I'd like a battery pallet shuttle in our catalogue: a low cart that runs inside a deep rack lane, drives under a stored pallet, lifts it and sets it down elsewhere in the lane, on orders by radio. The buyers are rack builders and small warehouses. They put it in the lane with a fork truck, and one person swaps the battery by hand, so keep that under 20 kg. Think 200 a year and a middle price: cost matters, but a shuttle stuck behind ten pallets costs the customer more.

It carries 1,500 kg on pallets 1,200 mm across the lane and 1,000 deep, at least 20 mm clear of the rails, lifted in under 5 s. The load must stay up if power fails. It should do 0.9 m/s empty and work 8 hours on a charge, at 20 pallets an hour over 20 m, from 0 to 40 °C. The catalogue rating is 48 V, 600 W. The rails' inner lips are 826 mm apart and their guide walls 962, and pallets lie 168 mm above the running faces. Leave 10 mm for a sagging pallet. Hang no more than 50 mm below the running faces, and stay under 1,200 mm long and 350 kg. It must stop when either end touches somebody, and fingers mustn't get into the lift or drives. Our rescue cart must be able to fetch a dead one: its hook needs a 60 x 11 mm slot from below, and it brings 24 V.

Each shuttle ships with two bays of lane for the acceptance test. The uprights stand 1,220 mm apart, with their hooks 702 mm off the lane's middle. We're steel fabricators with a small machine shop. Press tools won't pay at this number, and we have only one machine for long milling work.

# The design

## What the lane leaves us

Pallets lie 168 mm above the running faces. Less 10 mm for sag, everything must pass within 158 mm. Wheels and lifting strips share that height, so the body hangs between the rails. It is 790 mm wide, 18 mm clear of each lip, with its belly 27 mm below the running faces. Lowered, the strips stand 148 mm above those faces. The battery's handle clips are the highest point, at 155.2 mm.

Load cases:
- Pallet: 1,500 x 9.81 = 14.7 kN, or 7.36 kN a strip.
- Pallet and shuttle, at about 300 kg: 17.7 kN on the wheels.
- Rolling, at an assumed coefficient of 0.02: about 350 N.

## Lifting 1.5 t with one shaft

| Choice | Sized at the brief's limits | Verdict |
|---|---|---|
| Four screw jacks | 3.7 kN each; four angle gearboxes and their shafts | too many drives to buy and align |
| Eccentrics on two cross shafts | 331 N m (14.7 kN x 22.5 mm), but a second heavy shaft with its bearings, and a long chain to keep both in step | more to build |
| One crank shaft, toggles along each side | about 470 N m before friction; middle stays free | chosen |
| Four wheels | 4.4 kN each on thin rails | loses |
| Eight wheels | 2.2 kN each | chosen |
| One driven axle | about 220 N of grip empty, at friction 0.3 | weak braking |
| Axle chained to its neighbouring wheels | four driven wheels, about 440 N | chosen |

Each crank has a 30 mm throw and pulls the front knee of its side; twin tie bars pull the rear knee. The arms are 78 mm between pins. The strip rises 45 mm, then settles to 44.4 as the arms pass straight by about 5 degrees. Crank and rod then lie in line, so the load cannot turn the shaft back. The motor's brake is a second hold.

The pallet is met after 20 mm of rise. There the strips gain about 31.1 mm per radian of crank. With their own 37 kg or so, 15.1 kN x 0.0311 m = 470 N m. Dry-bush friction brings this to an estimated 640 to 980 N m for about a second.

## Keeping the strips level

The wheels push the toggles inboard: each strip's middle lies 48.5 mm outside its toggles. That is 7.36 kN x 48.5 mm = 357 N m of roll per strip, taken by two 30 mm guide posts. Each post sees 179 N m, or about 69 MPa. Raised, only some 20 mm of it still runs in the lower bush, at about 6 MPa.

## What the drives need and have

| Axis | Need | Rated | Peak |
|---|---|---|---|
| Travel | 350 N | 1.9 N m x 18.75 x 0.9 / 0.06 m = 534 N | 1,336 N |
| Lift | 470 N m plus friction | 1.6 N m x 368 x 0.86 = 506 N m | 1,013 N m |

Travel uses a 600 W servo motor, a 10:1 planetary gearbox and a 16:30 chain. At 3,000 rpm the 120 mm wheels give 1.0 m/s.

Lift uses a 500 W servo motor, a 224:1 gearbox and a triplex 14:23 chain. At 980 N m the chain pulls 980 / 0.070 m = 14.0 kN, against 93.9 kN to break it. At the driver's limit the pull is 14.5 kN, more than the gearbox's 12.5 kN radial rating. A tail spindle therefore carries the pinion's outer end in a steady bearing.

At the driver's limit, as the pallet is taken up, each rod pulls about 20 kN, 84 mm outside the bearing's middle. That bends the 40 mm journal at 20 kN x 84 mm / 6,283 mm³ = 267 MPa, so shaft and cranks are 42CrMo4. Their fatigue life at the press fits is still to be worked out.

If only four wheels touch, a stub axle carries 4.4 kN. Its 32 mm neck sees 4.4 kN x 40 mm / 3,217 mm³ = 55 MPa. The 30 mm drive axle is loaded harder: at its bearing, 4.4 kN x 72 mm / 2,651 mm³ = 120 MPa, and it turns under that load, so its life is to be tested.

## Making 200 a year without press tools

| Pieces | Material | Process, and what it asks |
|---|---|---|
| Floor, walls, side and end plates | S235, 5 to 12 mm | laser-cut and welded; most walls stand on tongues in the floor; axle seats milled after welding |
| Deck, fascias, panels, battery case | DC01 | laser-cut, bent where needed; constant sheet thickness |
| Corner caps | PC-ABS | injection moulded; 3 mm walls and draft |
| Hubs, axles, rods, housings | C45 | turned or milled |
| Lift shaft, cranks | 42CrMo4 | turned and milled from heat-treated bar |
| Toggle arms, tie bars | S355 | laser-cut, holes reamed in a jig |
| Guide posts, pins | C45 | turned, induction hardened, ground |
| Tread strips, electrical plate | aluminium 5052 | laser-cut; the treads' bars are milled 0.8 mm deep |
| Tyres | polyurethane (TPU) | moulded on the hubs |
| Lane rails | S355, 4 mm | laser-cut and bent |
| Rail brackets, supports, end stops | S235, 6 mm | laser-cut |

Motors, gearboxes, chains, bearings, sensors, controls and cells are bought.

Frames, lift beams and treads all need the one long milling machine, the treads alone for 2 x 128 bars a shuttle, or 51,200 a year. Whether it can keep up isn't shown: its hours must be reckoned before release.

## Stopping, sensing and wiring

Each end has a level laser, photoelectric sensors, a safety edge and a stop button. Rail sensors read slots in the lips: one 0.9 m before each end to slow down, one at the stopping place. Another pair at each end looks through the deck for pallets. A safety relay cuts both drives' torque and drops the brakes.

Each end's sensor leads meet in a junction box, from which one harness runs to the electrical plate beside the battery. Walls have grommeted windows, and no cable runs to a moving part of the lift.

## Building and reaching it

The frame is welded, machined and coated. Most sensors go in first, then the drive axle and travel gearmotor. The lift shaft is built at the bench, complete with cranks and rods, and let down into open slots. Each strip drops in with its guides, tie bars and rear toggle; the front knee pin goes in through the side plate. Wheels, electrics, covers and battery follow.

Both gearboxes slide in slots to tension their chains and are screwed from the motor's side. The wheel chains are tensioned from outside. The battery drops onto a floating socket.

## Check against the brief

| Target | Result |
|---|---|
| 1,500 kg | to be tested; lift torque reaches 980 of 1,013 N m at the worst friction assumed |
| 1,200 x 1,000 mm pallets | met: the strips are 984 mm long and 912 mm over both |
| Orders by radio | to be tested: 433 MHz receiver, antenna under the belly |
| Put in by fork truck | to be tested: two 15 mm pads stand lowest under the belly, but the rollers must drop between the guide walls with 2.5 mm play a side |
| 20 mm clear of the rails | 24.4 mm unloaded; to be tested under load, with the tyres squashed |
| Under 5 s | 3.8 s at full speed (188° at 49°/s); to be tested with start, stop and a full load |
| Load stays up | met: locked by geometry when raised; in mid-stroke the motor's brake holds 3.2 N m x 368 = 1,178 N m against 470 |
| 0.9 m/s empty | met: 1.0 m/s |
| 48 V, 600 W | met: 600 W travel motor |
| 8 hours | to be tested: 1,440 Wh allows 180 W; estimate 90 W for the moves and 50 W for controls |
| 0 to 40 °C | to be tested |
| Lane width | met: 957 mm over rollers, 2.5 mm play a side |
| 10 mm for sag | met: 12.8 mm |
| 50 mm below running faces | met: 42 mm, at the fork pads |
| Under 1,200 mm long | met: 1,070 mm |
| Under 350 kg | estimated 280 to 308 kg; to be weighed |
| Battery under 20 kg | estimated 17 kg; to be weighed |
| Stop on touch | missed at full speed, where the brake takes about 0.7 m to stop a full load; from a creep, to be tested. A safety-rated scanner at each end, on the safety relay's free inputs (13 of 20 are taken), must stop the shuttle short of a person; range, muting at a creep and room are to be worked out |
| Fingers kept out | missed at the wheel chains; the lift's gaps are to be tested with a test finger |
| Rescue cart | missed with the strips raised: they stand 24.4 mm above the stored pallets' level, and the 24 V frees the travel brake alone. A way for the cart to lower them must be added; the model has none yet. With the strips down, to be tested: each end has the slot and a 24 V brake socket, but cables pass about 15 mm above the slot; the hook's height is to be asked of the client, and the cables moved or shielded to suit |
| Two bays, 1,220 mm | met: rails of 2 x 1,220 - 6 = 2,434 mm hang the plates 1,220 mm apart (2,440 mm would miss by 3 mm); hook windows at 702 mm |
| Middle price | not costed; pieces, bought parts and hours must be priced before release |

The weak spots were deliberate trades, but they cannot stay. An 18 mm safety edge cannot absorb a stop from 1 m/s, which takes about 0.7 m with a full load, so the scanners must stop the shuttle first; the lane's buffers are also for a creep only. If the slow-down fails, shuttle and load could leave the lane, so buffers, end stops and skids must be worked out for 1,800 kg at 1 m/s, or 900 J, with the motor still pushing at up to 1,336 N; longer buffers also move the rails' slots in. The chain hoods stay open below to shed dirt, so a finger can reach the chain there. They need a bottom with dirt slots too narrow for a finger, worked out to clear the sagging chain as well as the rail on worn tyres, with only 9.5 mm between the two before any sag or wear. With a stop button at the far end only, somebody in the aisle would have to rely on the remote, so the aisle end has its own. A loaded 3 mm rail would reach an estimated 305 MPa at worst. Racks are reckoned at 1.4 times the load, here 427 MPa and over S355's yield, so the rails are 4 mm thick: 427 x 3/4 = 320 MPa, so near the yield that the test must load a rail to 1.4 times.

## Three dangers still in the shuttle and its lane

The model that follows does not have these yet: the scanners, the buffers, end stops and skids for a stop from 1 m/s, and the chain hoods' bottoms. All of them hold up its release, for without them someone can be hurt.

design.py (build123d, millimetres) builds the pieces and their assembly, and ends with product, the parts list, where each made piece names the folder of its shop programs. Its other words: bodies: what moves as one, the first standing still; joins: how the copies of a body hold; joints: a tree, each at 0 in the pose drawn; stops: copies that meet at the end of a range; loops: pins that close a linkage; couples: gears, screws, belts and cables; cables: drawn only; order: each copy with the way it comes from, and how far; show: about six seconds of the product at work; stands: false if it is held, hung or bolted down; mounted: what a wall, door or bench holds; carries: the load of its use; yearly: how many are made in a year; spec: the ratings, loads, sizes and flows of such a product; drives: what moves each axis; tools: tool points with their payload. Part 1 of 5:

FILE: design.py
"""Two-way pallet shuttle for 1,500 kg, on a length of its rack lane. x: across the lane, y: along it, z: up."""
import math
from collections import namedtuple

from build123d import *


# ---------------------------------------------------------------- main sizes
WIDTH, LENGTH, STROKE = 957, 1070, 45
RUN_Z = 67  # the rails' running faces
BELLY_Z, STEP_Z, DECK_Z, STRIP_Z = RUN_Z - 27, 95, 212, 215
BODY_X = 395  # half the width of the body between the rails
FIT, TIGHT = 0.04, 0.04  # a running fit's clearance and a press fit's interference, both on the shaft
CLEAR = {3: 3.4, 4: 4.5, 5: 5.5, 6: 6.6, 8: 9, 10: 11, 12: 13.5, 16: 17.5}  # clearance holes, ISO 273
Key = namedtuple("Key", "w h length shaft hub")  # DIN 6885 A, with the keyways' depths
KEY_6, KEY_8, KEY_10 = Key(6, 6, 25, 3.5, 2.8), Key(8, 7, 32, 4, 3.3), Key(10, 8, 40, 5, 3.3)
KEY_12, KEY_14 = Key(12, 8, 70, 5, 3.3), Key(14, 9, 63, 5.5, 3.8)
Clip = namedtuple("Clip", "t groove slot width lug hole gap")  # DIN 471 and 472
PIN_CLIP, STUB_CLIP, HUB_CLIP = Clip(1.2, 19, 1.3, 2.6, 4, 2, 3.6), Clip(1.2, 23.9, 1.3, 3, 4.4, 2, 4.2), Clip(2, 55, 2.15, 4.7, 6.7, 2.5, 7.6)
HOUSING_CLIP, TAIL_CLIP = Clip(2.5, 83.5, 2.65, 7, 8.5, 3, 11), Clip(1.5, 33, 1.6, 3.9, 5.6, 2.5, 5)

# ---------------------------------------------------------------- ends and covers
BUMPER_H, BUMPER_D, BUMPER_Z, BUMPER_L = 18, 18, 138, 920
BUMPER_RAIL = (8, 13, 2.5, 5)  # T section: stem, head, height of the stem, height in all
BUMPER_SCREWS_X = (-440, -350, -200, -70, 70, 200, 350, 440)
BUMPER_LEAD_X, BUMPER_LEAD_D = 110, 6
FACE_Y = LENGTH / 2 - BUMPER_D
FASCIA_X, FASCIA_T, NOSE_R, NOSE_L = 315, 2, 12, 23
PANEL_T, PANEL_TOP, PANEL_R = 3, 150, 8
CAP_X, CAP_R, CAP_WALL, CAP_DRAFT, WING_INSET = (315.3, 472), 26, 3, 3, 8
CAP_PEGS, CAP_PEG_D, CAP_RIBS_Z = ((400, 186), (356, 116)), 8, (104, 196)
CONTROL_Z, CONTROL_PITCH, CONTROL_HOLE = 181, 40, 22.2
CONTROLS_X = [-271 + k * CONTROL_PITCH for k in range(4)]  # two lamps, two buttons
STOP_X, BUZZER_X, STOP_HOLE = CONTROLS_X[2], CONTROLS_X[0], 16.2  # stop button and buzzer on the far end
AISLE_STOP_X = CONTROLS_X[-1] + CONTROL_PITCH  # the near end's own stop button
GUARD_X, GUARD, GUARD_SCREW_PITCH, LASER_WINDOW = -15, (150, 36, 3), 130, (54, 23)
LASER_NOSE, LASER_EARS, GUARD_SEAT = (56, 24, 10), 76, 17
DISC_X, DISC_D, DISC_T = 246, 52, 0.5
EYES_X, EYE_Z, EYE_NOSE, EYE_EARS = (-255, 0, 255), 110, (30, 12), 23
LEFT_EYE, RIGHT_EYE, CAP_EYE_NOSE = (-442, 167), (431, 118), (14, 12)
PORT_X, PORT_Z, PORT_D = 239, 69, 22
SLOT_X, SLOT_Z, SLOT, SLOT_SCREW_PITCH = 311, 63, (56, 17), 30
NAME_Z, NAME_PLATE, NAME_SCREWS = 73, (166, 30, 2), (152, 14)
BOX_Z, BOX, BOX_SCREW_PITCH = 70, (132, 36, 16), 122  # sensor junction box
ANTENNA_AT, ANTENNA, STUD_L = (0, -410), (70, 14), 12  # under the belly, which is its ground plane
TOW_Y, TOW_EYE, RELEASE_X, RELEASE_Y = 470, (60, 11), 60, 440  # in the belly at each end, for the rescue cart's hook and its brake lead
PALLET_X, PALLET_SLOT_Y, PALLET_SLOT = 57, -444, (11, 40)  # the pallet sensors look through the deck here; too narrow for a finger
PALLET_EYE_AT, PALLET_BEAM_Y, PALLET_SLANT, PALLET_SET_BACK = (-456, 207), -438, 25, 30  # one looks up, one ahead under the carried pallet
PALLET_SENSOR, PALLET_SENSOR_SCREWS = (16, 20, 32), (10, 26)
PALLET_BRACKET, PALLET_BRACKET_Z, PALLET_SCREWS = (4, 88, 128), (172, 204), ((78, 180), (78, 196))  # thickness, end of the foot, reach
DECK_X, DECK_T = 307, 2
STRIP_X, STRIP_L, TREAD_T = (313, 456), 984, 3
TREAD_BAR, TREAD_PITCH, TREAD_COUNT = (26, 5, 0.8), 30, (4, 32)  # the tread's bars are sunk
TREAD_SCREWS = (124, 300, 2, 4)  # pitches and counts, across and along
PAD, PAD_X = (170, 780, 15), 180  # fork pads

# ---------------------------------------------------------------- frame
FLOOR_T, SIDE_T, WALL_T, END_T, CROSS_T, BAY_T, MOTOR_WALL_T = 5, 12, 10, 8, 6, 10, 12
FLOOR_Z, WALL_TOP, SIDE_TOP, END_TOP = BELLY_Z + FLOOR_T, DECK_Z - DECK_T, 203, 204
END_Y = FACE_Y - FASCIA_T - PANEL_T - END_T  # inside of the end plates
SIDE_X, WALL_X, BAY_X = BODY_X - SIDE_T, 272, -1
TONGUE, TONGUE_PLAY = (40, FLOOR_T - 1), 0.2  # the walls stand in slots of the floor
TONGUES_Y, CROSS_TONGUES_X = (-300, 300), (-200, 200)
SIDE_CORNER = (486, 146)  # cut away for the strips' skirts, with a finger's room under them
SKID_BACK = 6  # behind the guide rollers: 3 for the weldment's scatter, 3 for the treads' squash and wear and for yaw
SKID, SKID_Z, SKID_X, SKID_BEVEL = (66, 15), 79, WIDTH / 2 - SKID_BACK, 30  # under each cap: meets the buffer, and the rail's shoulder when set down aside
DRIVER_HOLE = 11  # lets an 8 mm key through a wall, but no finger
LIGHTENING_Z = (66, 186)  # windows in the walls round the battery
WING_Z = 101  # lower edge of the end plates' wings
CABLE_WINDOW_X, CABLE_WINDOW, CABLE_Z = -140, (248, 30), 182
LEAD_WAY_Y, LEAD_WAY_Z, LEAD_WAY = 476, 116, (124, 32)  # in the motor walls
WALL_WAY, WALL_WAY_Z, NOTCH = 46, (140, 194), (11, 14)  # in the inner walls and the side plates, against the end plates
HARNESS_X, HARNESS_Y = -244, 446
P_CLIP_D = 8  # diameter of the cable, pipe or hose that it holds
P_CLIP_W = 12  # width of the steel band
P_CLIP_T = 0.8  # thickness of the band
P_CLIP_LINER = 1.5  # thickness of the rubber under the band
P_CLIP_BEND = 1.5  # inner radius of the upper leg's bend
P_CLIP_HOLE = 5.3  # screw hole
P_CLIP_HX = 12.5  # from the bundle's axis to the screw
P_CLIP_END = 18.5  # from the bundle's axis to the legs' end
P_CLIP_RUN = 4.7  # straight rubber on the lower leg
P_CLIP_ARC = 281  # how far the rubber goes round the loop
P_CLIP_WIDE = 14.4  # width over the rubber
HARNESS_Z, P_CLIP_LEGS = FLOOR_Z + P_CLIP_D / 2 + P_CLIP_LINER + P_CLIP_T, 2 * P_CLIP_T + 0.2
P_CLIPS = [at for e in (-1, 1) for at in (Pos(-90, e * HARNESS_Y, FLOOR_Z) * Rot(0, 0, -90 * e), Pos(HARNESS_X, e * 400, FLOOR_Z))]
P_CLIP_SCREWS = [at * Pos(P_CLIP_HX, 0, 0) for at in P_CLIPS]
TAB = (30, 27, 12)

# ---------------------------------------------------------------- battery
BATTERY_Y, BATTERY_L, LID_X, CASE_X, CASE_T, CASE_LIP, BAY_GAP = -24, 308, (6, 270), (44, 270), 2, 18, 2
BAY_Y = (BATTERY_Y - BATTERY_L / 2 - BAY_GAP, BATTERY_Y + BATTERY_L / 2 + BAY_GAP)
CASE_H = WALL_TOP - FLOOR_Z
LID_SCREWS = [(x, s * (BATTERY_L / 2 - 10)) for x in (CASE_X[0] + 16, CASE_X[1] - 16) for s in (-1, 1)]
HANDLE_X, HANDLE_Y, HANDLE_D, HANDLE_W, HANDLE_REACH, HANDLE_R, HANDLE_END = sum(LID_X) / 2, 97, 8, 126, 58, 13, 30
CLIP_PITCH, CLIP_W, CLIP_TAIL, CLIP_T = 90, 12, 12, 2
CLINCH = (5.4, 0.9, 7.9, 2)  # self-clinching nut M4: shank and body
MODULE = (208, 134, 122)  # eight prismatic cells
PLUG_Z, PLUG_SCREW_PITCH, PLUG_LEAD_D, SOCKET_SCREW_PITCH = 140, 64, 26, 72
PLUG_NOSE_X, PLUG_NOSE, SOCKET_FLOAT = 20, (18, 46, 20), 3  # the socket's contacts float further than the case can move in its bay
RIB_T, RIB_PITCH, RIB_X, RIB_RAMP_Z = 6, 200, CASE_X[0] - 1, (150, 207)  # two ramps lead the case to its place before the plug meets
BAY_SCREWS_Y = (BATTERY_Y - 119, BATTERY_Y + 119)
DECK_SCREW_Y, DECK_THREAD = 486, 10
WALL_SCREWS_Y = (-DECK_SCREW_Y, *BAY_SCREWS_Y, DECK_SCREW_Y)
DECK_SCREWS = [*[(s * (WALL_X + WALL_T / 2), y) for s in (-1, 1) for y in WALL_SCREWS_Y],
               *[(BAY_X - BAY_T / 2, y) for y in BAY_SCREWS_Y], (0, -DECK_SCREW_Y), (0, DECK_SCREW_Y)]

# ---------------------------------------------------------------- chains to ISO 606
Chain = namedtuple("Chain", "pitch roller inner outer pin pin_l plate rows tooth n1 n2 links")
TRAVEL_CHAIN = Chain(12.7, 8.51, 7.75, 11.3, 4.45, 17, 11.8, (0,), 7.2, 16, 30, 44)  # 08B-1
WHEEL_CHAIN = TRAVEL_CHAIN._replace(n1=22, n2=22)
LIFT_CHAIN = Chain(19.05, 11.91, 12.57, 17.75, 5.96, 72.6, 18.1, (-22.78, 0, 22.78), 11.7, 14, 23, 32)


def pitch_radius(chain, teeth):
    return chain.pitch / 2 / math.sin(math.pi / teeth)


def chain_span(chain):
    """Distance between the axes at which the chain closes, and the slope of its runs."""
    span = chain.pitch * chain.links / 4
    for _ in range(20):
        slope = math.asin((pitch_radius(chain, chain.n1) - pitch_radius(chain, chain.n2)) / span)
        wrapped = (chain.n1 + chain.n2) / 2 + (chain.n1 - chain.n2) * slope / math.pi
        span = (chain.links - wrapped) * chain.pitch / 2 / math.cos(slope)
    return span, slope


# ---------------------------------------------------------------- travel
WHEEL_D, WHEEL_W, TYRE_T, WHEEL_Y, HUB_X = 120, 40, 8, 380, 411
AXLE_Z = RUN_Z + WHEEL_D / 2
INNER_WHEEL_Y = WHEEL_Y - chain_span(WHEEL_CHAIN)[0]
STUBS_Y = (-WHEEL_Y, -INNER_WHEEL_Y, INNER_WHEEL_Y)
HUB_SPIGOT, HUB_BOSS, HUB_PCD, HUB_BORE = (48, 7), (74, 14), 62, 42  # diameters and where they end
HUB_L = HUB_BOSS[1] + WHEEL_W
BEARING, BEARING_RING = (25, 52, 15), 33.6  # 6205-2RS
BEARING_AT = HUB_L - WHEEL_W / 2 - BEARING[2]
SHAFT_HOLE = 44  # a stub axle's seat, and where the drive axle passes a wall
STUB_PILOT, STUB_FLANGE, STUB_NECK, STUB_PCD = (SHAFT_HOLE - FIT, 10), (84, 8), 32, 63
STUB_FLATS = 66  # across the flange, for the outer skirt
END_WASHER, HUB_RECESS, HUB_CHAMFER = (36, 6), (84, 7), 1  # a drive wheel's washer is sunk; the chamfer clears the axle's fillet
AXLE_D, AXLE_END_D, AXLE_FILLET, AXLE_HALF = 30, 25, 0.8, HUB_X + HUB_L - HUB_RECESS[1] - 1
WHEEL_KEY_X, CHAIN_KEY_X, CHAIN_KEYWAY_L = 436, 202, 72
SKIRT_WAY = 6  # kept free along each side plate for the outer skirt; rollers and tensioner stand on pads of this thickness
CHAIN_GUARD, CHAIN_CORNER = (28, 3, 6, 55), 32  # width, thickness, bend radius, room round each axle
CHAIN_GUARD_LOW, CHAIN_GUARD_BACK, CHAIN_GUARD_WELD = 40, 48, 16  # how far it reaches under its axle and back toward the other one, and its weld over the axle
CHAIN_MIDDLE_Y, CHAIN_COVER_W, CHAIN_COVER_GAP, COVER_SCREW_PITCH = (WHEEL_Y + INNER_WHEEL_Y) / 2, 64, 4, 30
PILLAR = (5, 8, 22, 10, 10)  # thread, across flats, length, stud, depth of the tapped end
SLIDE, SLIDE_Z, SLIDE_TRAVEL = (30, 3), (-24, 66), 16  # the wheel chain's tensioner, clamped under the two pillars; heights from the axles
SHOE, SHOE_R, SHOE_SCREW_PITCH, SHOE_SCREWS_Z = (36, 16, 16), 50, 16, 59
SHOE_Z = pitch_radius(WHEEL_CHAIN, WHEEL_CHAIN.n1) + WHEEL_CHAIN.plate / 2  # it rides on the upper run
UNIT_FLANGE, UNIT_SPIGOT, UNIT_H, UNIT_PCD, UNIT_SCREW_AT = (125, 10), (80, 8), 23, 100, 27  # UCFC206
ROLLER_D, ROLLER_W, ROLLER_BOSS, CORNER_Y = 50, 20, 3, 467
ROLLER_X, ROLLER_PLAY = (WIDTH - ROLLER_D) / 2, 2.5  # off each rail's wall
ROLLER_BRACKET = (40, 8, 10, 70)  # width, thickness, bend radius, reach
ROLLER_SEAT_X, ROLLER_PAD_TOP, ROLLER_SETTING = BODY_X + SKIRT_WAY, 146, 6
ROLLER_WASHER_T = 2  # ISO 7089 M10, one on each face of the slot
ROLLER_BRACKET_Z, CORNER_SCREWS_Z, CORNER_SCREW_PITCH = (100, 182), (110, 132), 20
SWITCH_HOLE = 12.5
RAIL_SENSOR_Y, RAIL_SENSOR_AT, RAIL_SENSOR_BRACKET = 487, (364, 65), (24, 4, 34)  # where it passes its bracket; height, thickness, reach
RAIL_SENSOR_DIP, RAIL_SENSOR_OUT = 25, 42  # it looks down at the flat of the rail's lip, from 12 away
Gearbox = namedtuple("Gearbox", "wall_x flange body length pilot bolt bolt_pitch shaft shaft_l key key_at ratio")
TRAVEL_BOX = Gearbox(160, 115, 86, 112, 72, 8, 92, 22, 46, KEY_6, 42, 10)
LIFT_BOX = Gearbox(135, 140, 134, 195, 110, 10, 113, 40, 82, KEY_12, 55, 224)
BOX_FLANGE_T, TENSION = 16, 6  # the flanges have slots, by which the chains are tensioned
TRAVEL_MOTOR_Y, TRAVEL_CHAIN_X = WHEEL_Y - chain_span(TRAVEL_CHAIN)[0], 192
MOTOR_FLANGE, MOTOR_BODY, MOTOR_PILOT, MOTOR_PCD, MOTOR_SHAFT = (80, 10), 78, (70, 3), 90, (19, 35)
CLAMP_SCREW = (4, 13.5, 20)  # in the gearbox's input hub
TRAVEL_MOTOR_L, LIFT_MOTOR_L, BRAKE_L, ENCODER_L, OUTLET_H = 108, 96, 40, 28, 50

# ---------------------------------------------------------------- lift
LIFT_Y, LIFT_SHAFT_D, LIFT_SHAFT_HALF, LIFT_CHAIN_X = -385, 48, 314, 188
LIFT_MOTOR_Y = LIFT_Y + chain_span(LIFT_CHAIN)[0]
TENSION_BAR, TENSION_GAP, JACK_X, JACK_PITCH = (22, 12, 142), 10, LIFT_BOX.wall_x - 9, 88  # two jack screws take the lift chain's pull
TAIL_X, TAIL_SCREW, TAIL_THREAD, TAIL_RECESS = LIFT_BOX.wall_x + MOTOR_WALL_T + LIFT_BOX.shaft_l, 16, 36, (26, 12)  # on the gearbox's shaft, in its DIN 332 thread
STEADY_BEARING, STEADY_RING, STEADY_BALL = (35, 62, 14), 44, 8  # 6007-2RS: outboard of the lift pinion, it shares the chain's pull with the gearbox
STEADY_D, STEADY_T, STEADY_EAR, STEADY_EAR_AT = 84, 15, 26, (34, 56)
STEADY_SCREWS = [(LIFT_MOTOR_Y - STEADY_EAR_AT[0], AXLE_Z + s * STEADY_EAR_AT[1]) for s in (-1, 1)]
SHAFT_WAY = LIFT_SHAFT_D + 6  # the lift shaft and its gearbox are let down into slots of this width
LIFT_BEARING, LIFT_BEARING_RING, LIFT_BEARING_X, END_PLAY = (40, 80, 28), 50, 238, 0.5  # 22208, sealed; the outer rings float in their housings
SPROCKET_SEAT_D, SPROCKET_SEAT_X = 45, LIFT_CHAIN_X + LIFT_CHAIN.rows[0] - LIFT_CHAIN.tooth / 2
CRANK_BORE, CRANK_TIGHT, JOURNAL_TIGHT, JOURNAL_R = 38, 0.06, 0.02, 1
CRANK_KEY_X, LIFT_KEY_X = 292, 195
CRANK_R, CRANK_X, CRANK_HUB, CRANK_DISC, CRANK_DISC_OFF = 30, LIFT_BEARING_X + LIFT_BEARING[2], (62, 30), (82, 55), 8  # the disc lies toward the pin
CRANK_DEPTH, CRANK_RELIEF = LIFT_SHAFT_HALF + 1 - CRANK_X, (46, 4)  # the bore is blind, so that the pin stands on solid steel; the keyways run out in the relief
CRANK_COLLAR, COLLAR_FILLET, CRANK_PIN_FILLET = 30, 3, 0.5
CRANK_BEARING = (25, 42, 20, 16, 35.5)  # GE 25, ISO 12240-1: bore, outside, widths of ball and ring, ball
CRANK_TURN = 188  # it turns over the top, where the rod pulls along the knee's way
HOUSING_X, HOUSING_CUP, HOUSING_FLANGE, HOUSING_SPIGOT, HOUSING_BORE = 231, 100, (150, 15), (80, 9), 68
HOUSING_SCREWS = (112, 64)  # pitches, along the lane and up
ARM_BUSH, GUIDE_BUSH, LONG_GUIDE_BUSH = (20, 23, 10), (30, 34, 25), (30, 34, 40)
TOGGLE_X, TOGGLE_Y, PIVOT_Z, ARM_L, ARM_W, ARM_T, PLAY = 336, 228, 70, 78, 38, 10, 0.5
TOP_PIN_Z = PIVOT_Z + 2 * ARM_L - STROKE
KNEE_Z = (PIVOT_Z + TOP_PIN_Z) / 2
KNEE_OUT = math.sqrt(ARM_L**2 - (KNEE_Z - PIVOT_Z) ** 2)  # how far the knees stand out when the strips are down
KNEES_Y = (KNEE_OUT - TOGGLE_Y, KNEE_OUT + TOGGLE_Y)
ROD_END = (25, 18, 50, 34.93, 78, 47)  # M20 x 1.5: ball width, eye width, eye, ball, length, thread
ROD_EYE, ROD_SHOULDER, ROD_W, ROD_BLEND, ROD_HEAD, ROD_THREAD, ROD_PITCH = 54, 38, 30, 15, (82, 126), 30, 1.5
POST_HEAD, POST_HEAD_Y = (46, 35), (441, 489)  # a block at each end of the beam: width, depth, and its ends
BEAM, BEAM_PLATE_T = (25, 40, 2 * POST_HEAD_Y[0]), 6
SKIRT_X, SKIRT_H, SKIRT_T, SKIRT_NOTCH = DECK_X + 2, 34, 2, 30  # keeps fingers from under the raised strip
OUTER_SKIRT_H, OUTER_SKIRT_GAP = 52, (SKIRT_WAY - SKIRT_T) / 2  # raised, it still laps the side plate
BEAM_LAND = (24, 100)  # the beam is milled to this width between the arms
BEAM_TOP = STRIP_Z - TREAD_T - BEAM_PLATE_T
UPPER_GAP = BEAM[0] + 2 * PLAY
LOWER_GAP = UPPER_GAP + 2 * (ARM_T + PLAY)
TIE_GAP, TIE_W, TIE_T = LOWER_GAP + 2 * (ARM_T + PLAY), 36, 6
SPACER_D, SPACER_END, TIE_SPACER_PITCH = 14, 10, 230
PIN_D, PIN_HEAD, PIN_END = 20, (26, 3), 3.5
KNEE_HEAD, KNEE_NOSE, KNEE_SCREW_R, KNEE_HOLE = (42, 3), (16, 5), 15, 45
BASE, BASE_TOP, BASE_SCREW_PITCH = (LOWER_GAP - 2 * PLAY, 72, 21), (24, 44), 48
POST_D, POST_PLAY, POST_Z = GUIDE_BUSH[0], 0.15, (50, BEAM_TOP - 1)
GUIDE_W, GUIDE_X, GUIDE_Z = 44, 314, (78, 168)
FLAG_X, FLAG_T, FLAG_R, FLAG_HUB = -100, 10, 42, 64
SWITCH_BRACKET_X, SWITCH_BRACKET = FLAG_X - 18, (108, 4, 40, 100)  # width, thickness, foot, height
SWITCH_SCREWS = [(SWITCH_BRACKET_X - 28, LIFT_Y + y) for y in (-22, 22)]
SWITCH_SPOTS = [(LIFT_Y + FLAG_R * math.cos(a), AXLE_Z + FLAG_R * math.sin(a)) for a in (0, math.radians(CRANK_TURN))]

# ---------------------------------------------------------------- electrics, on a plate beside the battery
PLATE_AT, PLATE, PLATE_SCREWS = (-143, BATTERY_Y), (242, 296, 6), (226, 280)
PLATE_TOP = FLOOR_Z + PLATE[2]
DIN_AT, DIN_L, DIN_SCREW_PITCH = (PLATE_AT[0], BATTERY_Y - 88), 240, 150  # top-hat rail 35 x 7.5, EN 60715
DRIVERS_AT, DRIVER, DRIVER_SCREW_PITCH = [(x, BATTERY_Y + 50) for x in (-236, -184)], (44, 136, 84), 150
CONTACTOR_AT, CONTACTOR, CONTACTOR_SCREW_PITCH = (-50, BATTERY_Y + 106), (44, 62), 58
PRECHARGE_AT, PRECHARGE, PRECHARGE_SCREW_PITCH = (-48, BATTERY_Y + 20), (56, 36, 30), 68
RADIO_AT, RADIO, RADIO_SCREW_PITCH = (-118, BATTERY_Y + 124), (56, 36, 22), 68
BOARD_AT, BOARD, BOARD_SCREWS, STANDOFF_H = (-116, BATTERY_Y + 32), (84, 124, 1.6), (74, 114), 12
STANDOFF = (3, 5.5, STANDOFF_H, 5, 7)
BOARD_HOLES = [(0, 0), *[(u * BOARD_SCREWS[0] / 2, v * BOARD_SCREWS[1] / 2) for u in (-1, 1) for v in (-1, 1)]]
BOARD_PLUGS = {"supply": (-24, -53), "relay": (-4, -53), "front": (20, -53), "plc": (-34, -8), "down": (-34, 22), "up": (-34, 38), "rear": (-12, 53),
               "lift brake": (34, -12), "travel brake": (34, 8), "contactor": (34, 28)}

# ---------------------------------------------------------------- the lane
RAIL_X, RAIL_Z, RAIL_T, RAIL_LIP, RAIL_SHOULDER = (413, WIDTH / 2 + ROLLER_PLAY, 542), (18, RUN_Z + 168), 4, 25, 16
RAIL_R = 2 * RAIL_T
LANE_Y = (-570, 1864)  # two bays of the rack: the end plates' middles stand 2 x 1220 apart
END_STOP, END_STOP_CORNER, LANE_PLATE_T = ((420, 545), (15, RAIL_Z[1])), 66, 6
END_STOP_BOLTS = ((465, 38), (522, 38), (522, 160))
BRACKET_X, BRACKET_Z = (424, 660, 725), (21, 152, 212)  # the rail's bracket is flat, and ends at the upright's middle and over its third hook
HOOK_X, HOOKS_Z, HOOK_WINDOW, HOOK_PINS_Z, HOOK_PIN_D = 702, (40, 115), 18, (20, 62, 95), 8  # for the upright's hooks and its locking pin
BUFFER, BUFFER_AT, BUFFER_SCREW_PITCH, BUFFER_EAR = (44, 22, 50), (445, 81), 24, 20  # behind each end stop, met at a creep
HOME_Y, SLOW_WAY = 0, 900  # where the shuttle stops at the lane's near end, and how far before it begins to slow; the far end is alike
MARK_Z, HOME_MARK, SLOW_MARK = 42, (30, 14), (60, 14)  # slots in the rails' lips, which the rail sensors read
TARGET_Z, TARGET_T, TARGET_FLANGE, REFLECTOR = (135, 227), 2, 20, (200, 80, 0.5)  # across the lane's far end, for the level laser

UP, DOWN = (Align.CENTER, Align.CENTER, Align.MIN), (Align.CENTER, Align.CENTER, Align.MAX)
CUT = Mode.SUBTRACT
X, Y, Z = Vector(1, 0, 0), Vector(0, 1, 0), Vector(0, 0, 1)


# ================================================================ features used throughout
def block(x, y, z, mode=Mode.ADD):
    """A box between pairs of limits."""
    with Locations((sum(x) / 2, sum(y) / 2, sum(z) / 2)):
        Box(abs(x[1] - x[0]), abs(y[1] - y[0]), abs(z[1] - z[0]), mode=mode)


def window(u, v, radius=0, mode=CUT):
    """A rectangle between pairs of limits, in a sketch."""
    with Locations((sum(u) / 2, sum(v) / 2)):
        size = abs(u[1] - u[0]), abs(v[1] - v[0])
        RectangleRounded(*size, radius, mode=mode) if radius else Rectangle(*size, mode=mode)


def about(middle, size):
    return middle - size / 2, middle + size / 2


def holes(spots, d):
    """Round holes in a sketch."""
    with Locations(*spots):
        Circle(d / 2, mode=CUT)


def grid(u, v, du, dv):
    """Two or four spots about (u, v)."""
    return sorted({(a, b) for a in about(u, du) for b in about(v, dv)})


def square(u, v, pcd):
    """Four spots on a circle, on its diagonals."""
    return grid(u, v, pcd / math.sqrt(2), pcd / math.sqrt(2))


def frame(origin, way=(0, 0, 1), across=None):
    """A place whose z points along way, and its x across."""
    if across is None:
        across = (0, 1, 0) if abs(Vector(way).X) > 0.9 else (1, 0, 0)
    return Plane(origin, across, way).location


def drilled(places, d, depth):
    """Blind holes that end in the drill's point; each place's z points out of the metal."""
    point = d / 2 / math.tan(math.radians(59))
    with Locations(*places):
        Cylinder(d / 2, depth, align=DOWN, mode=CUT)
    with Locations(*[p * Pos(0, 0, -depth) * Rot(180, 0, 0) for p in places]):
        Cone(d / 2, 0, point, align=UP, mode=CUT)


def tapped(places, d, depth, pitch):
    """Blind threads, with the core hole three pitches deeper."""
    with Locations(*places):
        Cylinder(d / 2, depth, align=DOWN, mode=CUT)
    drilled(places, round(d - pitch + 0.01, 1), depth + 3 * pitch)


def countersunk(places, d, depth):
    """Through holes for ISO 10642 screws."""
    with Locations(*places):
        CounterSinkHole(CLEAR[d] / 2, 1.12 * d, depth, 90)


def half_section(points):
    """The sketch that a turned piece is revolved from: (radius, z)."""
    with BuildSketch(Plane.XZ, mode=Mode.PRIVATE) as half:
        with BuildLine():
            Polyline(*points, close=True)
        make_face()
    return half.sketch


def shaft_keyway(key, d, z, length=None, side=1):
    """A closed keyway on the +x or -x side of a shaft along z."""
    with BuildSketch(Plane.YZ.offset(side * (d / 2 - key.shaft)), mode=Mode.PRIVATE) as way:
        with Locations((0, z)):
            SlotOverall(length or key.length, key.w, rotation=90)
    extrude(way.sketch, amount=side * key.h, mode=CUT)


def hub_keyway(key, d, z, side=1):
    block((0, side * (d / 2 + key.hub)), about(0, key.w), z, CUT)


def open_slot(u, v, width):
    """From a round end at (u, v) out through the top of a sketch."""
    with Locations((u, v + DECK_Z / 2)):
        SlotCenterToCenter(DECK_Z, width, rotation=90, mode=CUT)


def tongues(*middles):
    """Under a wall's lower edge, in its sketch."""
    for u in middles:
        window(about(u, TONGUE[0]), (FLOOR_Z - TONGUE[1], FLOOR_Z), mode=Mode.ADD)


def bent_strip(points, t, r, plane):
    """The section of a sheet that is bent at each corner of its middle line."""
    with BuildSketch(plane, mode=Mode.PRIVATE) as section:
        with BuildLine():
            FilletPolyline(*points, radius=r + t / 2)
        trace(line_width=t)
    return section.sketch


# ================================================================ frame: S235 plates, MAG fillet welds, powder coated as one
HOUSING_SPOTS, UNIT_SPOTS = grid(LIFT_Y, AXLE_Z, *HOUSING_SCREWS), square(WHEEL_Y, AXLE_Z, UNIT_PCD)
RELEASE_SOCKETS = grid(RELEASE_X, 0, 0, 2 * RELEASE_Y)


def make_floor_plate():
    with BuildPart() as floor:
        with BuildSketch():
            Rectangle(2 * SIDE_X + SIDE_T, 2 * END_Y)
            for x, y in grid(0, 0, 2 * TOGGLE_X, 2 * TOGGLE_Y):
                holes(grid(x, y, 0, BASE_SCREW_PITCH), CLEAR[10])
            holes(grid(*PLATE_AT, *PLATE_SCREWS) + SWITCH_SCREWS + [(p.position.X, p.position.Y) for p in P_CLIP_SCREWS], 5)
            holes([ANTENNA_AT, *RELEASE_SOCKETS], STOP_HOLE)
            with Locations(*grid(0, 0, 0, 2 * TOW_Y)):
                SlotOverall(*TOW_EYE, mode=CUT)
            slots = [(s * (x + t / 2), y, t) for s in (-1, 1) for x, t in ((SIDE_X, SIDE_T), (WALL_X, WALL_T)) for y in TONGUES_Y]
            slots += [(box.wall_x + MOTOR_WALL_T / 2, y, MOTOR_WALL_T) for box, y in zip((LIFT_BOX, TRAVEL_BOX), TONGUES_Y)]
            for x, y, t in [*slots, (BAY_X - BAY_T / 2, BATTERY_Y, BAY_T)]:
                window(about(x, t + TONGUE_PLAY), about(y, TONGUE[0] + TONGUE_PLAY))
            for x in CROSS_TONGUES_X:
                for y in (BAY_Y[0] - CROSS_T / 2, BAY_Y[1] + CROSS_T / 2):
                    window(about(x, TONGUE[0] + TONGUE_PLAY), about(y, CROSS_T + TONGUE_PLAY))
        extrude(amount=FLOOR_T)
    return floor.part


def make_side_plate():
    with BuildPart() as side:
        with BuildSketch(Plane.YZ):
            window((-END_Y, END_Y), (FLOOR_Z, SIDE_TOP), mode=Mode.ADD)
            tongues(*TONGUES_Y)
            holes([(y, AXLE_Z) for y in STUBS_Y], SHAFT_HOLE)
            for y in STUBS_Y:
                holes(square(y, AXLE_Z, STUB_PCD), 8)
            holes([(WHEEL_Y, AXLE_Z)], UNIT_SPIGOT[0])
            holes(UNIT_SPOTS, 10)
            holes(HOUSING_SPOTS, DRIVER_HOLE)
            with Locations(*STEADY_SCREWS):
                SlotCenterToCenter(TENSION, DRIVER_HOLE, mode=CUT)
            holes(grid(CHAIN_MIDDLE_Y, AXLE_Z, 0, COVER_SCREW_PITCH), CLEAR[8])  # behind the tensioner pad's threads
            holes([(KNEES_Y[0], KNEE_Z)], KNEE_HOLE)  # the front knee pin goes in here
            for end in (-1, 1):
                holes([(y, z) for y in about(end * CORNER_Y, CORNER_SCREW_PITCH) for z in CORNER_SCREWS_Z], CLEAR[8])
                with Locations((end * RAIL_SENSOR_Y, FLOOR_Z)):
                    SlotOverall(2 * (RAIL_SENSOR_AT[1] - FLOOR_Z), 15, rotation=90, mode=CUT)
                window(about(end * END_Y, 2 * NOTCH[0]), about(RIGHT_EYE[1], NOTCH[1]), 4)  # for a cap sensor's cable
                window((end * SIDE_CORNER[0], end * LENGTH), (SIDE_CORNER[1], DECK_Z), 4)
        extrude(amount=SIDE_T)
    return side.part


def make_inner_wall():
    with BuildPart() as wall:
        with BuildSketch(Plane.YZ):
            window((-END_Y, END_Y), (FLOOR_Z, WALL_TOP), mode=Mode.ADD)
            tongues(*TONGUES_Y)
            open_slot(LIFT_Y, AXLE_Z, HOUSING_SPIGOT[0] + 2 * TONGUE_PLAY)
            holes(HOUSING_SPOTS, CLEAR[10])
            with Locations(*STEADY_SCREWS):
                SlotCenterToCenter(TENSION, CLEAR[10] + 1, mode=CUT)
            window(about(LIFT_MOTOR_Y, 90), about(AXLE_Z, 76), 15)  # round the tail spindle's circlip
            for y in ((-170, -50), (-22, 98)):
                window(y, LIGHTENING_Z, 15)
            for y in ((150, 305), about(WHEEL_Y, UNIT_PCD)):  # for hands, drivers and the drive axle
                window(y, (78, 178), 15)
            for end in (-1, 1):  # cable ways
                window(about(end * END_Y, 2 * WALL_WAY), WALL_WAY_Z, 8)
                window(about(end * END_Y, 2 * WALL_WAY), about(FLOOR_Z, 64), 8)
        extrude(amount=WALL_T)
        tapped([Pos(WALL_T / 2, y, WALL_TOP) for y in WALL_SCREWS_Y], 5, DECK_THREAD, 0.8)
    return wall.part


def sensor_windows(noses, play):
    for x, z, (w, h) in noses:
        window(about(x, w + play), about(z, h + play), 2)


EYES = [(x, EYE_Z, EYE_NOSE) for x in EYES_X]
CAP_EYES = [(*spot, CAP_EYE_NOSE) for spot in (LEFT_EYE, RIGHT_EYE)]
BUMPER_SCREWS = [(x, BUMPER_Z) for x in BUMPER_SCREWS_X]
GUARD_SCREWS = grid(GUARD_X, CONTROL_Z, GUARD_SCREW_PITCH, 0)


def make_end_plate():
    with BuildPart() as plate:
        with BuildSketch(Plane.XZ) as face:
            window(about(0, 2 * BODY_X), (BELLY_Z, END_TOP), mode=Mode.ADD)
            window(about(0, 2 * (CAP_X[1] - WING_INSET)), (WING_Z, END_TOP), mode=Mode.ADD)
            fillet(face.vertices().group_by(Axis.Y)[0], PANEL_R)
            fillet(face.vertices().group_by(Axis.Y)[-1], CAP_R - WING_INSET)
            window((CONTROLS_X[0] - 18, AISLE_STOP_X + 14), about(CONTROL_Z, 31), 8)
            sensor_windows([*EYES, *CAP_EYES, (GUARD_X, CONTROL_Z, LASER_NOSE[:2])], 2)
            for x, z, _ in EYES + CAP_EYES:
                holes(grid(x, z, 0, EYE_EARS), 4)
            holes(BUMPER_SCREWS + grid(0, NAME_Z, *NAME_SCREWS), 4)
            holes(grid(GUARD_X, CONTROL_Z, LASER_EARS, 0) + grid(0, BOX_Z, BOX_SCREW_PITCH, 0), 4)
            holes(GUARD_SCREWS, 3)
            holes(PALLET_SCREWS, CLEAR[4])
            holes([(BUMPER_LEAD_X, BUMPER_Z)], BUMPER_LEAD_D)
            holes(grid(0, PORT_Z, 2 * PORT_X, 0), 18.5)
            for s in (-1, 1):
                holes(grid(s * SLOT_X, SLOT_Z, SLOT_SCREW_PITCH, 0), CLEAR[8])
                holes([(s * x, z) for x, z in CAP_PEGS], CAP_PEG_D + 1)
        extrude(amount=-END_T)
    return plate.part


def make_cross_wall():
    with BuildPart() as wall:
        with BuildSketch(Plane.XZ):
            window((-WALL_X, WALL_X), (FLOOR_Z, WALL_TOP), mode=Mode.ADD)
            tongues(*CROSS_TONGUES_X)
            with Locations((CABLE_WINDOW_X, CABLE_Z)):
                SlotOverall(*CABLE_WINDOW, mode=CUT)
            for x in ((-236, -40), (30, 130)):  # air for the drivers
                window(x, (LIGHTENING_Z[0], 150), 15)
        extrude(amount=-CROSS_T)
    return wall.part


def make_bay_wall():
    with BuildPart() as wall:
        with BuildSketch(Plane.YZ):
            window(BAY_Y, (FLOOR_Z, WALL_TOP), mode=Mode.ADD)
            tongues(BATTERY_Y)
            window(about(BATTERY_Y, 52), about(PLUG_Z - 24, 22), 5)
            holes(grid(BATTERY_Y, PLUG_Z - 24, SOCKET_SCREW_PITCH, 0), CLEAR[6])
            for rib in about(BATTERY_Y, RIB_PITCH):  # lightened on both sides of each rib
                for y in about(rib, 56):
                    window(about(y, 34), LIGHTENING_Z, 8)
        extrude(amount=-BAY_T)
        tapped([Pos(-BAY_T / 2, y, WALL_TOP) for y in BAY_SCREWS_Y], 5, DECK_THREAD, 0.8)
    return wall.part


def motor_wall(span, box, motor_y, end):
    """A gearbox slides on it to tension its chain, and is screwed on from the side away from the chain."""
    with BuildPart() as wall:
        with BuildSketch(Plane.YZ):
            window(span, (FLOOR_Z, SIDE_TOP), mode=Mode.ADD)
            tongues(TONGUES_Y[end > 0])
            with Locations((motor_y, AXLE_Z)):
                SlotCenterToCenter(TENSION, box.pilot + 0.5, mode=CUT)
            holes(grid(motor_y, AXLE_Z, box.bolt_pitch, box.bolt_pitch), box.bolt)
            if box is LIFT_BOX:
                open_slot(LIFT_Y, AXLE_Z, SHAFT_WAY)
                open_slot(motor_y, AXLE_Z, SHAFT_WAY)
            else:
                holes([(WHEEL_Y, AXLE_Z)], SHAFT_HOLE)
                holes(UNIT_SPOTS, DRIVER_HOLE)
            with Locations((end * LEAD_WAY_Y, LEAD_WAY_Z)):
                SlotOverall(*LEAD_WAY, rotation=90, mode=CUT)
        extrude(amount=MOTOR_WALL_T)
    return wall.part


def make_lift_motor_wall():
    return motor_wall((-END_Y, BAY_Y[0] - CROSS_T), LIFT_BOX, LIFT_MOTOR_Y, -1)


def make_travel_motor_wall():
    return motor_wall((BAY_Y[1] + CROSS_T, END_Y), TRAVEL_BOX, TRAVEL_MOTOR_Y, 1)


def make_deck_tab():
    with BuildPart() as tab:
        with BuildSketch():
            window(about(0, TAB[0]), (0, TAB[1]), mode=Mode.ADD)
            holes([(0, END_Y - DECK_SCREW_Y)], 5)
        extrude(amount=TAB[2])
    return tab.part


JACKS_Z = (AXLE_Z - JACK_PITCH / 2, AXLE_Z + JACK_PITCH / 2)


def make_tension_bar():
    with BuildPart() as bar:
        with BuildSketch(Plane.XZ):
            window((LIFT_BOX.wall_x - TENSION_BAR[0], LIFT_BOX.wall_x), (FLOOR_Z, FLOOR_Z + TENSION_BAR[2]), mode=Mode.ADD)
            holes([(JACK_X, z) for z in JACKS_Z], 8)
        extrude(amount=TENSION_BAR[1])
    return bar.part


def make_battery_rib():
    with BuildPart() as rib:
        with BuildSketch(Plane.XZ):
            Polygon((BAY_X, FLOOR_Z), (RIB_X, FLOOR_Z), (RIB_X, RIB_RAMP_Z[0]), (LID_X[0] - BAY_GAP, RIB_RAMP_Z[1]), (BAY_X, RIB_RAMP_Z[1]), align=None)
        extrude(amount=RIB_T / 2, both=True)
    return rib.part


SKID_Y, SKID_SLOPE = END_Y + END_T - SKID[0] / 2, SKID[1] * math.tan(math.radians(SKID_BEVEL))


def make_skid():
    with BuildPart() as skid:
        with BuildSketch(Plane.XZ):
            Polygon((BODY_X, 0), (SKID_X - SKID_SLOPE, 0), (SKID_X, SKID[1]), (BODY_X, SKID[1]), align=None)
        extrude(amount=SKID[0] / 2, both=True)
    return skid.part


# ================================================================ covers
def make_deck():
    with BuildPart() as deck:
        with BuildSketch():
            RectangleRounded(2 * DECK_X, 2 * (FACE_Y - NOSE_L - 0.5), 2)
            window((LID_X[0] - BAY_GAP, LID_X[1] + BAY_GAP), BAY_Y, 2)
            holes(DECK_SCREWS, CLEAR[5])
            with Locations((PALLET_X, PALLET_SLOT_Y), (-PALLET_X, -PALLET_SLOT_Y)):
                SlotOverall(*PALLET_SLOT[::-1], rotation=90, mode=CUT)
        extrude(amount=DECK_T)
    return deck.part


def fascia(controls):
    with BuildPart() as sheet:
        middle = [(FASCIA_T / 2, STEP_Z), (FASCIA_T / 2, DECK_Z - FASCIA_T / 2), (NOSE_L, DECK_Z - FASCIA_T / 2)]
        extrude(bent_strip(middle, FASCIA_T, NOSE_R - FASCIA_T, Plane.YZ), amount=FASCIA_X, both=True)
        with BuildSketch(Plane.XZ):
            window(about(0, 2 * FASCIA_X), (STEP_Z, DECK_Z - NOSE_R), mode=Mode.ADD)
            for x, d in controls:
                holes([(x, CONTROL_Z)], d)
            sensor_windows(EYES, 1.5)
            sensor_windows([(GUARD_X, CONTROL_Z, LASER_WINDOW)], -4)
            holes(GUARD_SCREWS, CLEAR[3])
            holes([s for s in BUMPER_SCREWS if abs(s[0]) < FASCIA_X], CLEAR[4])
            holes([(BUMPER_LEAD_X, BUMPER_Z)], BUMPER_LEAD_D + 2)
        block(about(0, 2 * FASCIA_X), (0, FASCIA_T), (STEP_Z, DECK_Z - NOSE_R), CUT)
        extrude(amount=-FASCIA_T)
    return sheet.part


def make_front_fascia():
    return fascia([*[(x, CONTROL_HOLE) for x in CONTROLS_X], (AISLE_STOP_X, STOP_HOLE)])


def make_rear_fascia():
    return fascia([(STOP_X, STOP_HOLE), (BUZZER_X, STOP_HOLE)])


def make_lower_panel():
    with BuildPart() as panel:
        with BuildSketch(Plane.XZ) as face:
            window(about(0, 2 * BODY_X), (BELLY_Z, STEP_Z - 0.5), mode=Mode.ADD)
            fillet(face.vertices().group_by(Axis.Y)[0], PANEL_R)
            window(about(0, 2 * FASCIA_X), (SLOT_Z, PANEL_TOP), 3, mode=Mode.ADD)
            for x, z in GUARD_SCREWS:  # these tongues carry a knock on the laser guard to the end plate
                window(about(x, 2 * GUARD_SEAT), (EYE_Z, z + GUARD_SEAT), 3, mode=Mode.ADD)
            holes(GUARD_SCREWS, CLEAR[3])
            with Locations(*grid(0, SLOT_Z, 2 * SLOT_X, 0)):
                SlotOverall(*SLOT, mode=CUT)
            holes(grid(0, PORT_Z, 2 * PORT_X, 0), PORT_D)
            sensor_windows(EYES, 2)
            holes([s for s in BUMPER_SCREWS if abs(s[0]) < FASCIA_X] + grid(0, NAME_Z, *NAME_SCREWS), CLEAR[4])
            holes([(BUMPER_LEAD_X, BUMPER_Z)], BUMPER_LEAD_D + 2)
        extrude(amount=-PANEL_T)
    return panel.part


def cap_skin(side, inset=0):
    """The cap's outside as one solid; with an inset, the room under its wall, which is open toward the fascia."""
    inner, outer = side * (CAP_X[0] - 4 * inset), side * (CAP_X[1] - inset)
    with BuildPart(mode=Mode.PRIVATE) as skin:
        with BuildSketch(Plane.XZ.offset(-NOSE_L)) as back:
            window((inner, outer), (STEP_Z + inset, DECK_Z - inset), mode=Mode.ADD)
            fillet(back.vertices().group_by(Axis.Y)[-1].sort_by(Axis.X, reverse=side < 0)[-1], CAP_R - inset)
        extrude(amount=NOSE_L - inset, taper=CAP_DRAFT)
        rim = skin.faces().sort_by(Axis.Y)[0].edges()
        fillet([e for e in rim if e.center().Z > STEP_Z + inset + CAP_WALL and abs(e.center().X - inner) > CAP_WALL], NOSE_R - inset)
    return skin.part


def corner_cap(side, eye):
    """A moulded shell over the end plate's wing."""
    seat, screws = FASCIA_T + PANEL_T, [s for s in BUMPER_SCREWS if side * s[0] > FASCIA_X]
    pegs, inside = [(side * x, z) for x, z in CAP_PEGS], Plane.XZ.offset(-CAP_WALL)
    with BuildPart() as cap:
        add(cap_skin(side))
        add(cap_skin(side, CAP_WALL), mode=CUT)
        with BuildSketch(Plane.XZ.offset(-NOSE_L)):  # the end plate's body passes here
            window((0, side * (BODY_X + 2)), (BELLY_Z, EYE_Z), mode=Mode.ADD)
        extrude(amount=NOSE_L - CAP_WALL, taper=CAP_DRAFT, mode=CUT)
        with BuildSketch(inside):  # it seats on these bosses and ribs
            with Locations(*screws):
                Circle(CLEAR[5] / 2 + 2)
            for z in (BUMPER_Z, *CAP_RIBS_Z):
                window((side * (CAP_X[0] + 8), side * (CAP_X[1] - CAP_R * (1 if z == BUMPER_Z else 2))), about(z, 1.6), mode=Mode.ADD)
        extrude(amount=CAP_WALL - seat)
        with BuildSketch(inside):
            with Locations(*pegs):
                Circle(CAP_PEG_D / 2)
                Circle(CAP_PEG_D / 2 - 1.7, mode=CUT)
        extrude(amount=-END_T, taper=1)
        with BuildSketch(Plane.XZ):
            with Locations(eye):
                RectangleRounded(CAP_EYE_NOSE[0] + 1.5, CAP_EYE_NOSE[1] + 1.5, 1)
            with Locations(*screws):
                Circle(CLEAR[5] / 2)
        extrude(amount=-seat, mode=CUT)
    return cap.part


def make_left_cap():
    return corner_cap(-1, LEFT_EYE)


def make_right_cap():
    return corner_cap(1, RIGHT_EYE)


def rail_section(play=0):
    """The bumper rail's T: (out from the face, up)."""
    stem, head, neck, top = BUMPER_RAIL
    half = [(0, stem / 2 + play), (-neck + play, stem / 2 + play), (-neck + play, head / 2 + play), (-top - play, head / 2 + play)]
    return [(y, -z) for y, z in half] + half[::-1]


def make_bumper_rail():
    with BuildPart() as rail:
        with BuildSketch(Plane.YZ):
            with BuildLine():
                Polyline(*rail_section(), close=True)
            make_face()
        extrude(amount=BUMPER_L / 2, both=True)
        countersunk([frame((x, -BUMPER_RAIL[3], 0), (0, -1, 0)) for x in BUMPER_SCREWS_X], 4, BUMPER_RAIL[3])
        with Locations(frame((BUMPER_LEAD_X, 0, 0), (0, 1, 0))):
            Hole(BUMPER_LEAD_D / 2)
    return rail.part


def make_bumper():
    """Safety edge: a hollow rubber profile with a contact strip in it."""
    with BuildPart() as edge:
        with BuildSketch(Plane.YZ) as section:
            window((-BUMPER_D, 0), about(0, BUMPER_H), mode=Mode.ADD)
            fillet(section.vertices().group_by(Axis.X)[0], BUMPER_H / 2 - 2)
            with BuildLine():
                Polyline(*rail_section(0.1), close=True)
            make_face(mode=CUT)
        extrude(amount=BUMPER_L / 2, both=True)
        with BuildSketch(Plane.YZ):
            with Locations((-BUMPER_D + 7, 0)):
                Circle(4)
        extrude(amount=BUMPER_L / 2 - 4, both=True, mode=CUT)
        with Locations(frame((BUMPER_LEAD_X, 0, 0), (0, 1, 0))):
            Hole(2, BUMPER_D - 7)
    return edge.part


def make_laser_guard():
    with BuildPart() as guard:
        with BuildSketch():
            SlotOverall(*GUARD[:2])
            RectangleRounded(*LASER_WINDOW, 1, mode=CUT)
        extrude(amount=GUARD[2])
        countersunk([Pos(x, 0, GUARD[2]) for x in about(0, GUARD_SCREW_PITCH)], 3, GUARD[2])
    return guard.part


def make_laser_window():
    with BuildPart() as pane:
        with BuildSketch():
            RectangleRounded(LASER_WINDOW[0] - 0.6, LASER_WINDOW[1] - 0.6, 1)
        extrude(amount=GUARD[2] - 1)
    return pane.part


def make_name_plate():
    with BuildPart() as plate:
        with BuildSketch():
            RectangleRounded(*NAME_PLATE[:2], 2)
            holes(grid(0, 0, *NAME_SCREWS), CLEAR[4])
        extrude(amount=NAME_PLATE[2])
    return plate.part


def make_number_disc():
    with BuildPart() as disc:
        Cylinder(DISC_D / 2, DISC_T, align=UP)
    return disc.part


def make_fork_pad():
    with BuildPart() as pad:
        with BuildSketch():
            RectangleRounded(*PAD[:2], 30)
        extrude(amount=PAD[2])
    return pad.part

# ================================================================ travel
def stub_outline():
    seat = HUB_X + BEARING_AT - BODY_X
    groove, r = seat + 2 * BEARING[2], BEARING[0] / 2
    pilot, flange = STUB_PILOT[0] / 2, STUB_FLANGE[0] / 2
    return [(pilot - 1, -STUB_PILOT[1]), (pilot, 1 - STUB_PILOT[1]), (pilot, 0), (flange, 0), (flange, STUB_FLANGE[1] - 0.5), (flange - 0.5, STUB_FLANGE[1]),
            (STUB_NECK / 2 + 2, STUB_FLANGE[1]), (STUB_NECK / 2, STUB_FLANGE[1] + 2), (STUB_NECK / 2, seat),
            (r, seat), (r, groove + 3.2), (r - 0.8, groove + 4)], groove


def make_stub_axle():
    outline, groove = stub_outline()
    with BuildPart() as stub:
        revolve(half_section([(0, outline[0][1]), *outline, (0, outline[-1][1])]), Axis.Z)
        Box(STUB_FLATS, STUB_FLATS, 2 * outline[-1][1], mode=Mode.INTERSECT)
        circlip_groove(STUB_CLIP, groove, BEARING[0] + 1)
        countersunk([Pos(x, y, STUB_FLANGE[1]) for x, y in square(0, 0, STUB_PCD)], 8, STUB_FLANGE[1])
    return stub.part


def circlip_groove(clip, z, clear_d):
    r, end = (clip.groove / 2, clear_d / 2), z + clip.slot
    revolve(half_section([(r[0], z), (r[1], z), (r[1], end), (r[0], end)]), Axis.Z, mode=CUT)


def hub_outline():
    spigot, boss, rim = HUB_SPIGOT[0] / 2 - FIT, HUB_BOSS[0] / 2, WHEEL_D / 2 - TYRE_T
    return [(spigot - 0.5, 0), (spigot, 0.5), (spigot, HUB_SPIGOT[1]), (boss, HUB_SPIGOT[1]), (boss, HUB_BOSS[1]), (rim, HUB_BOSS[1]), (rim, HUB_L)]


def wheel_hub_bore():
    r = BEARING[1] / 2 - 0.01  # N7: the outer rings turn under the load
    return [(r + 0.8, HUB_L), (r, HUB_L - 0.8), (r, BEARING_AT), (HUB_BORE / 2, BEARING_AT), (HUB_BORE / 2, 0)]


def drive_hub_bore():
    r, recess, seat = AXLE_END_D / 2, HUB_RECESS[0] / 2, HUB_L - HUB_RECESS[1]
    return [(recess + 0.5, HUB_L), (recess, HUB_L - 0.5), (recess, seat), (r, seat), (r, HUB_CHAMFER), (r + HUB_CHAMFER, 0)]


RING_SCREWS, RING_THREAD = square(0, 0, HUB_PCD), 11


def hub_blank(bore):
    revolve(half_section(hub_outline() + bore), Axis.Z)
    tapped([frame((x, y, HUB_SPIGOT[1]), (0, 0, -1)) for x, y in RING_SCREWS], 5, RING_THREAD, 0.8)


def make_wheel_hub():
    with BuildPart() as hub:
        hub_blank(wheel_hub_bore())
        circlip_groove(HUB_CLIP, BEARING_AT + 2 * BEARING[2], BEARING[1] - 1)
    return hub.part


def make_drive_hub():
    with BuildPart() as hub:
        hub_blank(drive_hub_bore())
        hub_keyway(KEY_8, AXLE_END_D, (0, HUB_L))
    return hub.part


def make_tyre():
    with BuildPart() as tyre:
        with BuildSketch(Plane.XZ) as section:
            window((WHEEL_D / 2 - TYRE_T, WHEEL_D / 2), (HUB_BOSS[1], HUB_L), mode=Mode.ADD)
            fillet(section.vertices().group_by(Axis.X)[-1], 3)
        revolve(axis=Axis.Z)
    return tyre.part


def axle_outline():
    """From the middle to one end."""
    r, end = (AXLE_D - FIT) / 2, (AXLE_END_D - FIT) / 2
    return [(r, HUB_X - 0.2), (r - 0.2, HUB_X), (end, HUB_X), (end, AXLE_HALF - 1), (end - 1, AXLE_HALF)]


AXLE_KEYWAYS = [(AXLE_END_D, -WHEEL_KEY_X, KEY_8.length), (AXLE_END_D, WHEEL_KEY_X, KEY_8.length),
                (AXLE_D, CHAIN_KEY_X + (CHAIN_KEYWAY_L - KEY_8.length) / 2, CHAIN_KEYWAY_L)]  # the long one lets the key slide in under its sprocket
AXLE_THREAD = 18


def make_drive_axle():
    half = axle_outline()
    with BuildPart() as axle:
        with BuildSketch(Plane.XZ) as section:
            with BuildLine():
                Polyline((0, -AXLE_HALF), *[(r, -z) for r, z in half[::-1]], *half, (0, AXLE_HALF), close=True)
            make_face()
            fillet(section.vertices().filter_by(lambda v: math.dist((v.X, abs(v.Y)), half[2]) < FIT), AXLE_FILLET)
        revolve(axis=Axis.Z)
        for d, z, length in AXLE_KEYWAYS:
            shaft_keyway(KEY_8, d, z, length)
        tapped([frame((0, 0, s * AXLE_HALF), (0, 0, s)) for s in (-1, 1)], 8, AXLE_THREAD, 1.25)
    return axle.part


def make_end_washer():
    """Clamps a drive wheel on the axle, or a rod's bearing on its crank."""
    return make_washer(CLEAR[8], *END_WASHER)


def chain_guard(side):
    """A hood over one sprocket of a wheel chain, in two hands; it is open below, where dirt falls out, and notched for the outer skirt."""
    w, t, r, room = CHAIN_GUARD
    reach = room + t / 2
    middle = [(reach, -CHAIN_GUARD_LOW), (reach, reach - CHAIN_CORNER), (reach - CHAIN_CORNER, reach), (-CHAIN_GUARD_BACK, reach)]
    with BuildPart() as guard:
        extrude(bent_strip(middle, t, r, Plane.YZ), amount=w / 2, both=True)
        block((-side * w / 2, side * (SKIRT_WAY - w / 2)), about(0, 4 * room), (CHAIN_GUARD_WELD, 2 * room), CUT)
    return guard.part


def make_left_chain_guard():
    return chain_guard(-1)


def make_right_chain_guard():
    return chain_guard(1)


def make_tensioner_pad():
    """Welded on the side plate along its upright edges; its +x points up."""
    with BuildPart() as pad:
        with BuildSketch():
            RectangleRounded(-2 * SLIDE_Z[0], SLIDE[0], 3)
            holes(grid(0, 0, COVER_SCREW_PITCH, 0), PILLAR[0])
        extrude(amount=SKIRT_WAY)
    return pad.part


SHOE_SCREWS = grid(SHOE_SCREWS_Z, 0, 0, SHOE_SCREW_PITCH)


def make_chain_slide():
    """Its +x points up."""
    with BuildPart() as slide:
        with BuildSketch():
            window(SLIDE_Z, about(0, SLIDE[0]), 3, mode=Mode.ADD)
            with Locations(*grid(SLIDE_TRAVEL / 2, 0, COVER_SCREW_PITCH, 0)):
                SlotCenterToCenter(SLIDE_TRAVEL, CLEAR[5], mode=CUT)
            holes(SHOE_SCREWS, 5)
        extrude(amount=SLIDE[1])
    return slide.part


def make_chain_shoe():
    length, h, t = SHOE
    with BuildPart() as shoe:
        with BuildSketch() as face:
            window((SHOE_Z - h, SHOE_Z + h), about(0, length), mode=Mode.ADD)
            with Locations((SHOE_Z + SHOE_R, 0)):
                Circle(SHOE_R, mode=Mode.INTERSECT)
            fillet(face.vertices().filter_by(lambda v: abs(v.Y) > length / 4), 2)
            holes(SHOE_SCREWS, CLEAR[5])
        extrude(amount=t)
    return shoe.part


def make_chain_cover():
    """Closes the guard between the two wheels; the chain's connecting link is reached behind it."""
    _, t, _, room = CHAIN_GUARD
    with BuildPart() as cover:
        with BuildSketch():
            window((-CHAIN_GUARD_LOW, room + t), about(0, CHAIN_COVER_W), 2, mode=Mode.ADD)
            holes(grid(0, 0, 0, WHEEL_Y - INNER_WHEEL_Y), WHEEL_D + 2 * CHAIN_COVER_GAP)
            holes(grid(0, 0, COVER_SCREW_PITCH, 0), CLEAR[5])
        extrude(amount=t)
    return cover.part


def make_roller_bracket():
    w, t, r, reach = ROLLER_BRACKET
    low, top = ROLLER_BRACKET_Z
    with BuildPart() as bracket:
        extrude(bent_strip([(t / 2, low), (t / 2, top - t / 2), (reach, top - t / 2)], t, r, Plane.XZ), amount=w / 2, both=True)
        with Locations(*[frame((t, y, z), (1, 0, 0)) for y in about(0, CORNER_SCREW_PITCH) for z in CORNER_SCREWS_Z]):
            Hole(CLEAR[8] / 2, t)
        with BuildSketch(Plane.XY.offset(top)):  # the roller is set to the rails' gauge in this slot
            with Locations((ROLLER_X - ROLLER_SEAT_X, 0)):
                SlotCenterToCenter(ROLLER_SETTING, 10.5)
        extrude(amount=-t, mode=CUT)
    return bracket.part


def make_roller_pad():
    with BuildPart() as pad:
        with BuildSketch(Plane.YZ):
            window(about(0, ROLLER_BRACKET[0]), (ROLLER_BRACKET_Z[0], ROLLER_PAD_TOP), 3, mode=Mode.ADD)
            holes([(y, z) for y in about(0, CORNER_SCREW_PITCH) for z in CORNER_SCREWS_Z], CLEAR[8])
        extrude(amount=SKIRT_WAY)
    return pad.part


def rail_sensor_place(side):
    """In the middle of the bracket's leg, from the end plate's inner face; z is the way that the sensor looks."""
    return frame((side * RAIL_SENSOR_AT[0], END_Y - RAIL_SENSOR_Y, RAIL_SENSOR_AT[1]), (X * side).rotate(Axis.Y, side * RAIL_SENSOR_DIP), Y)
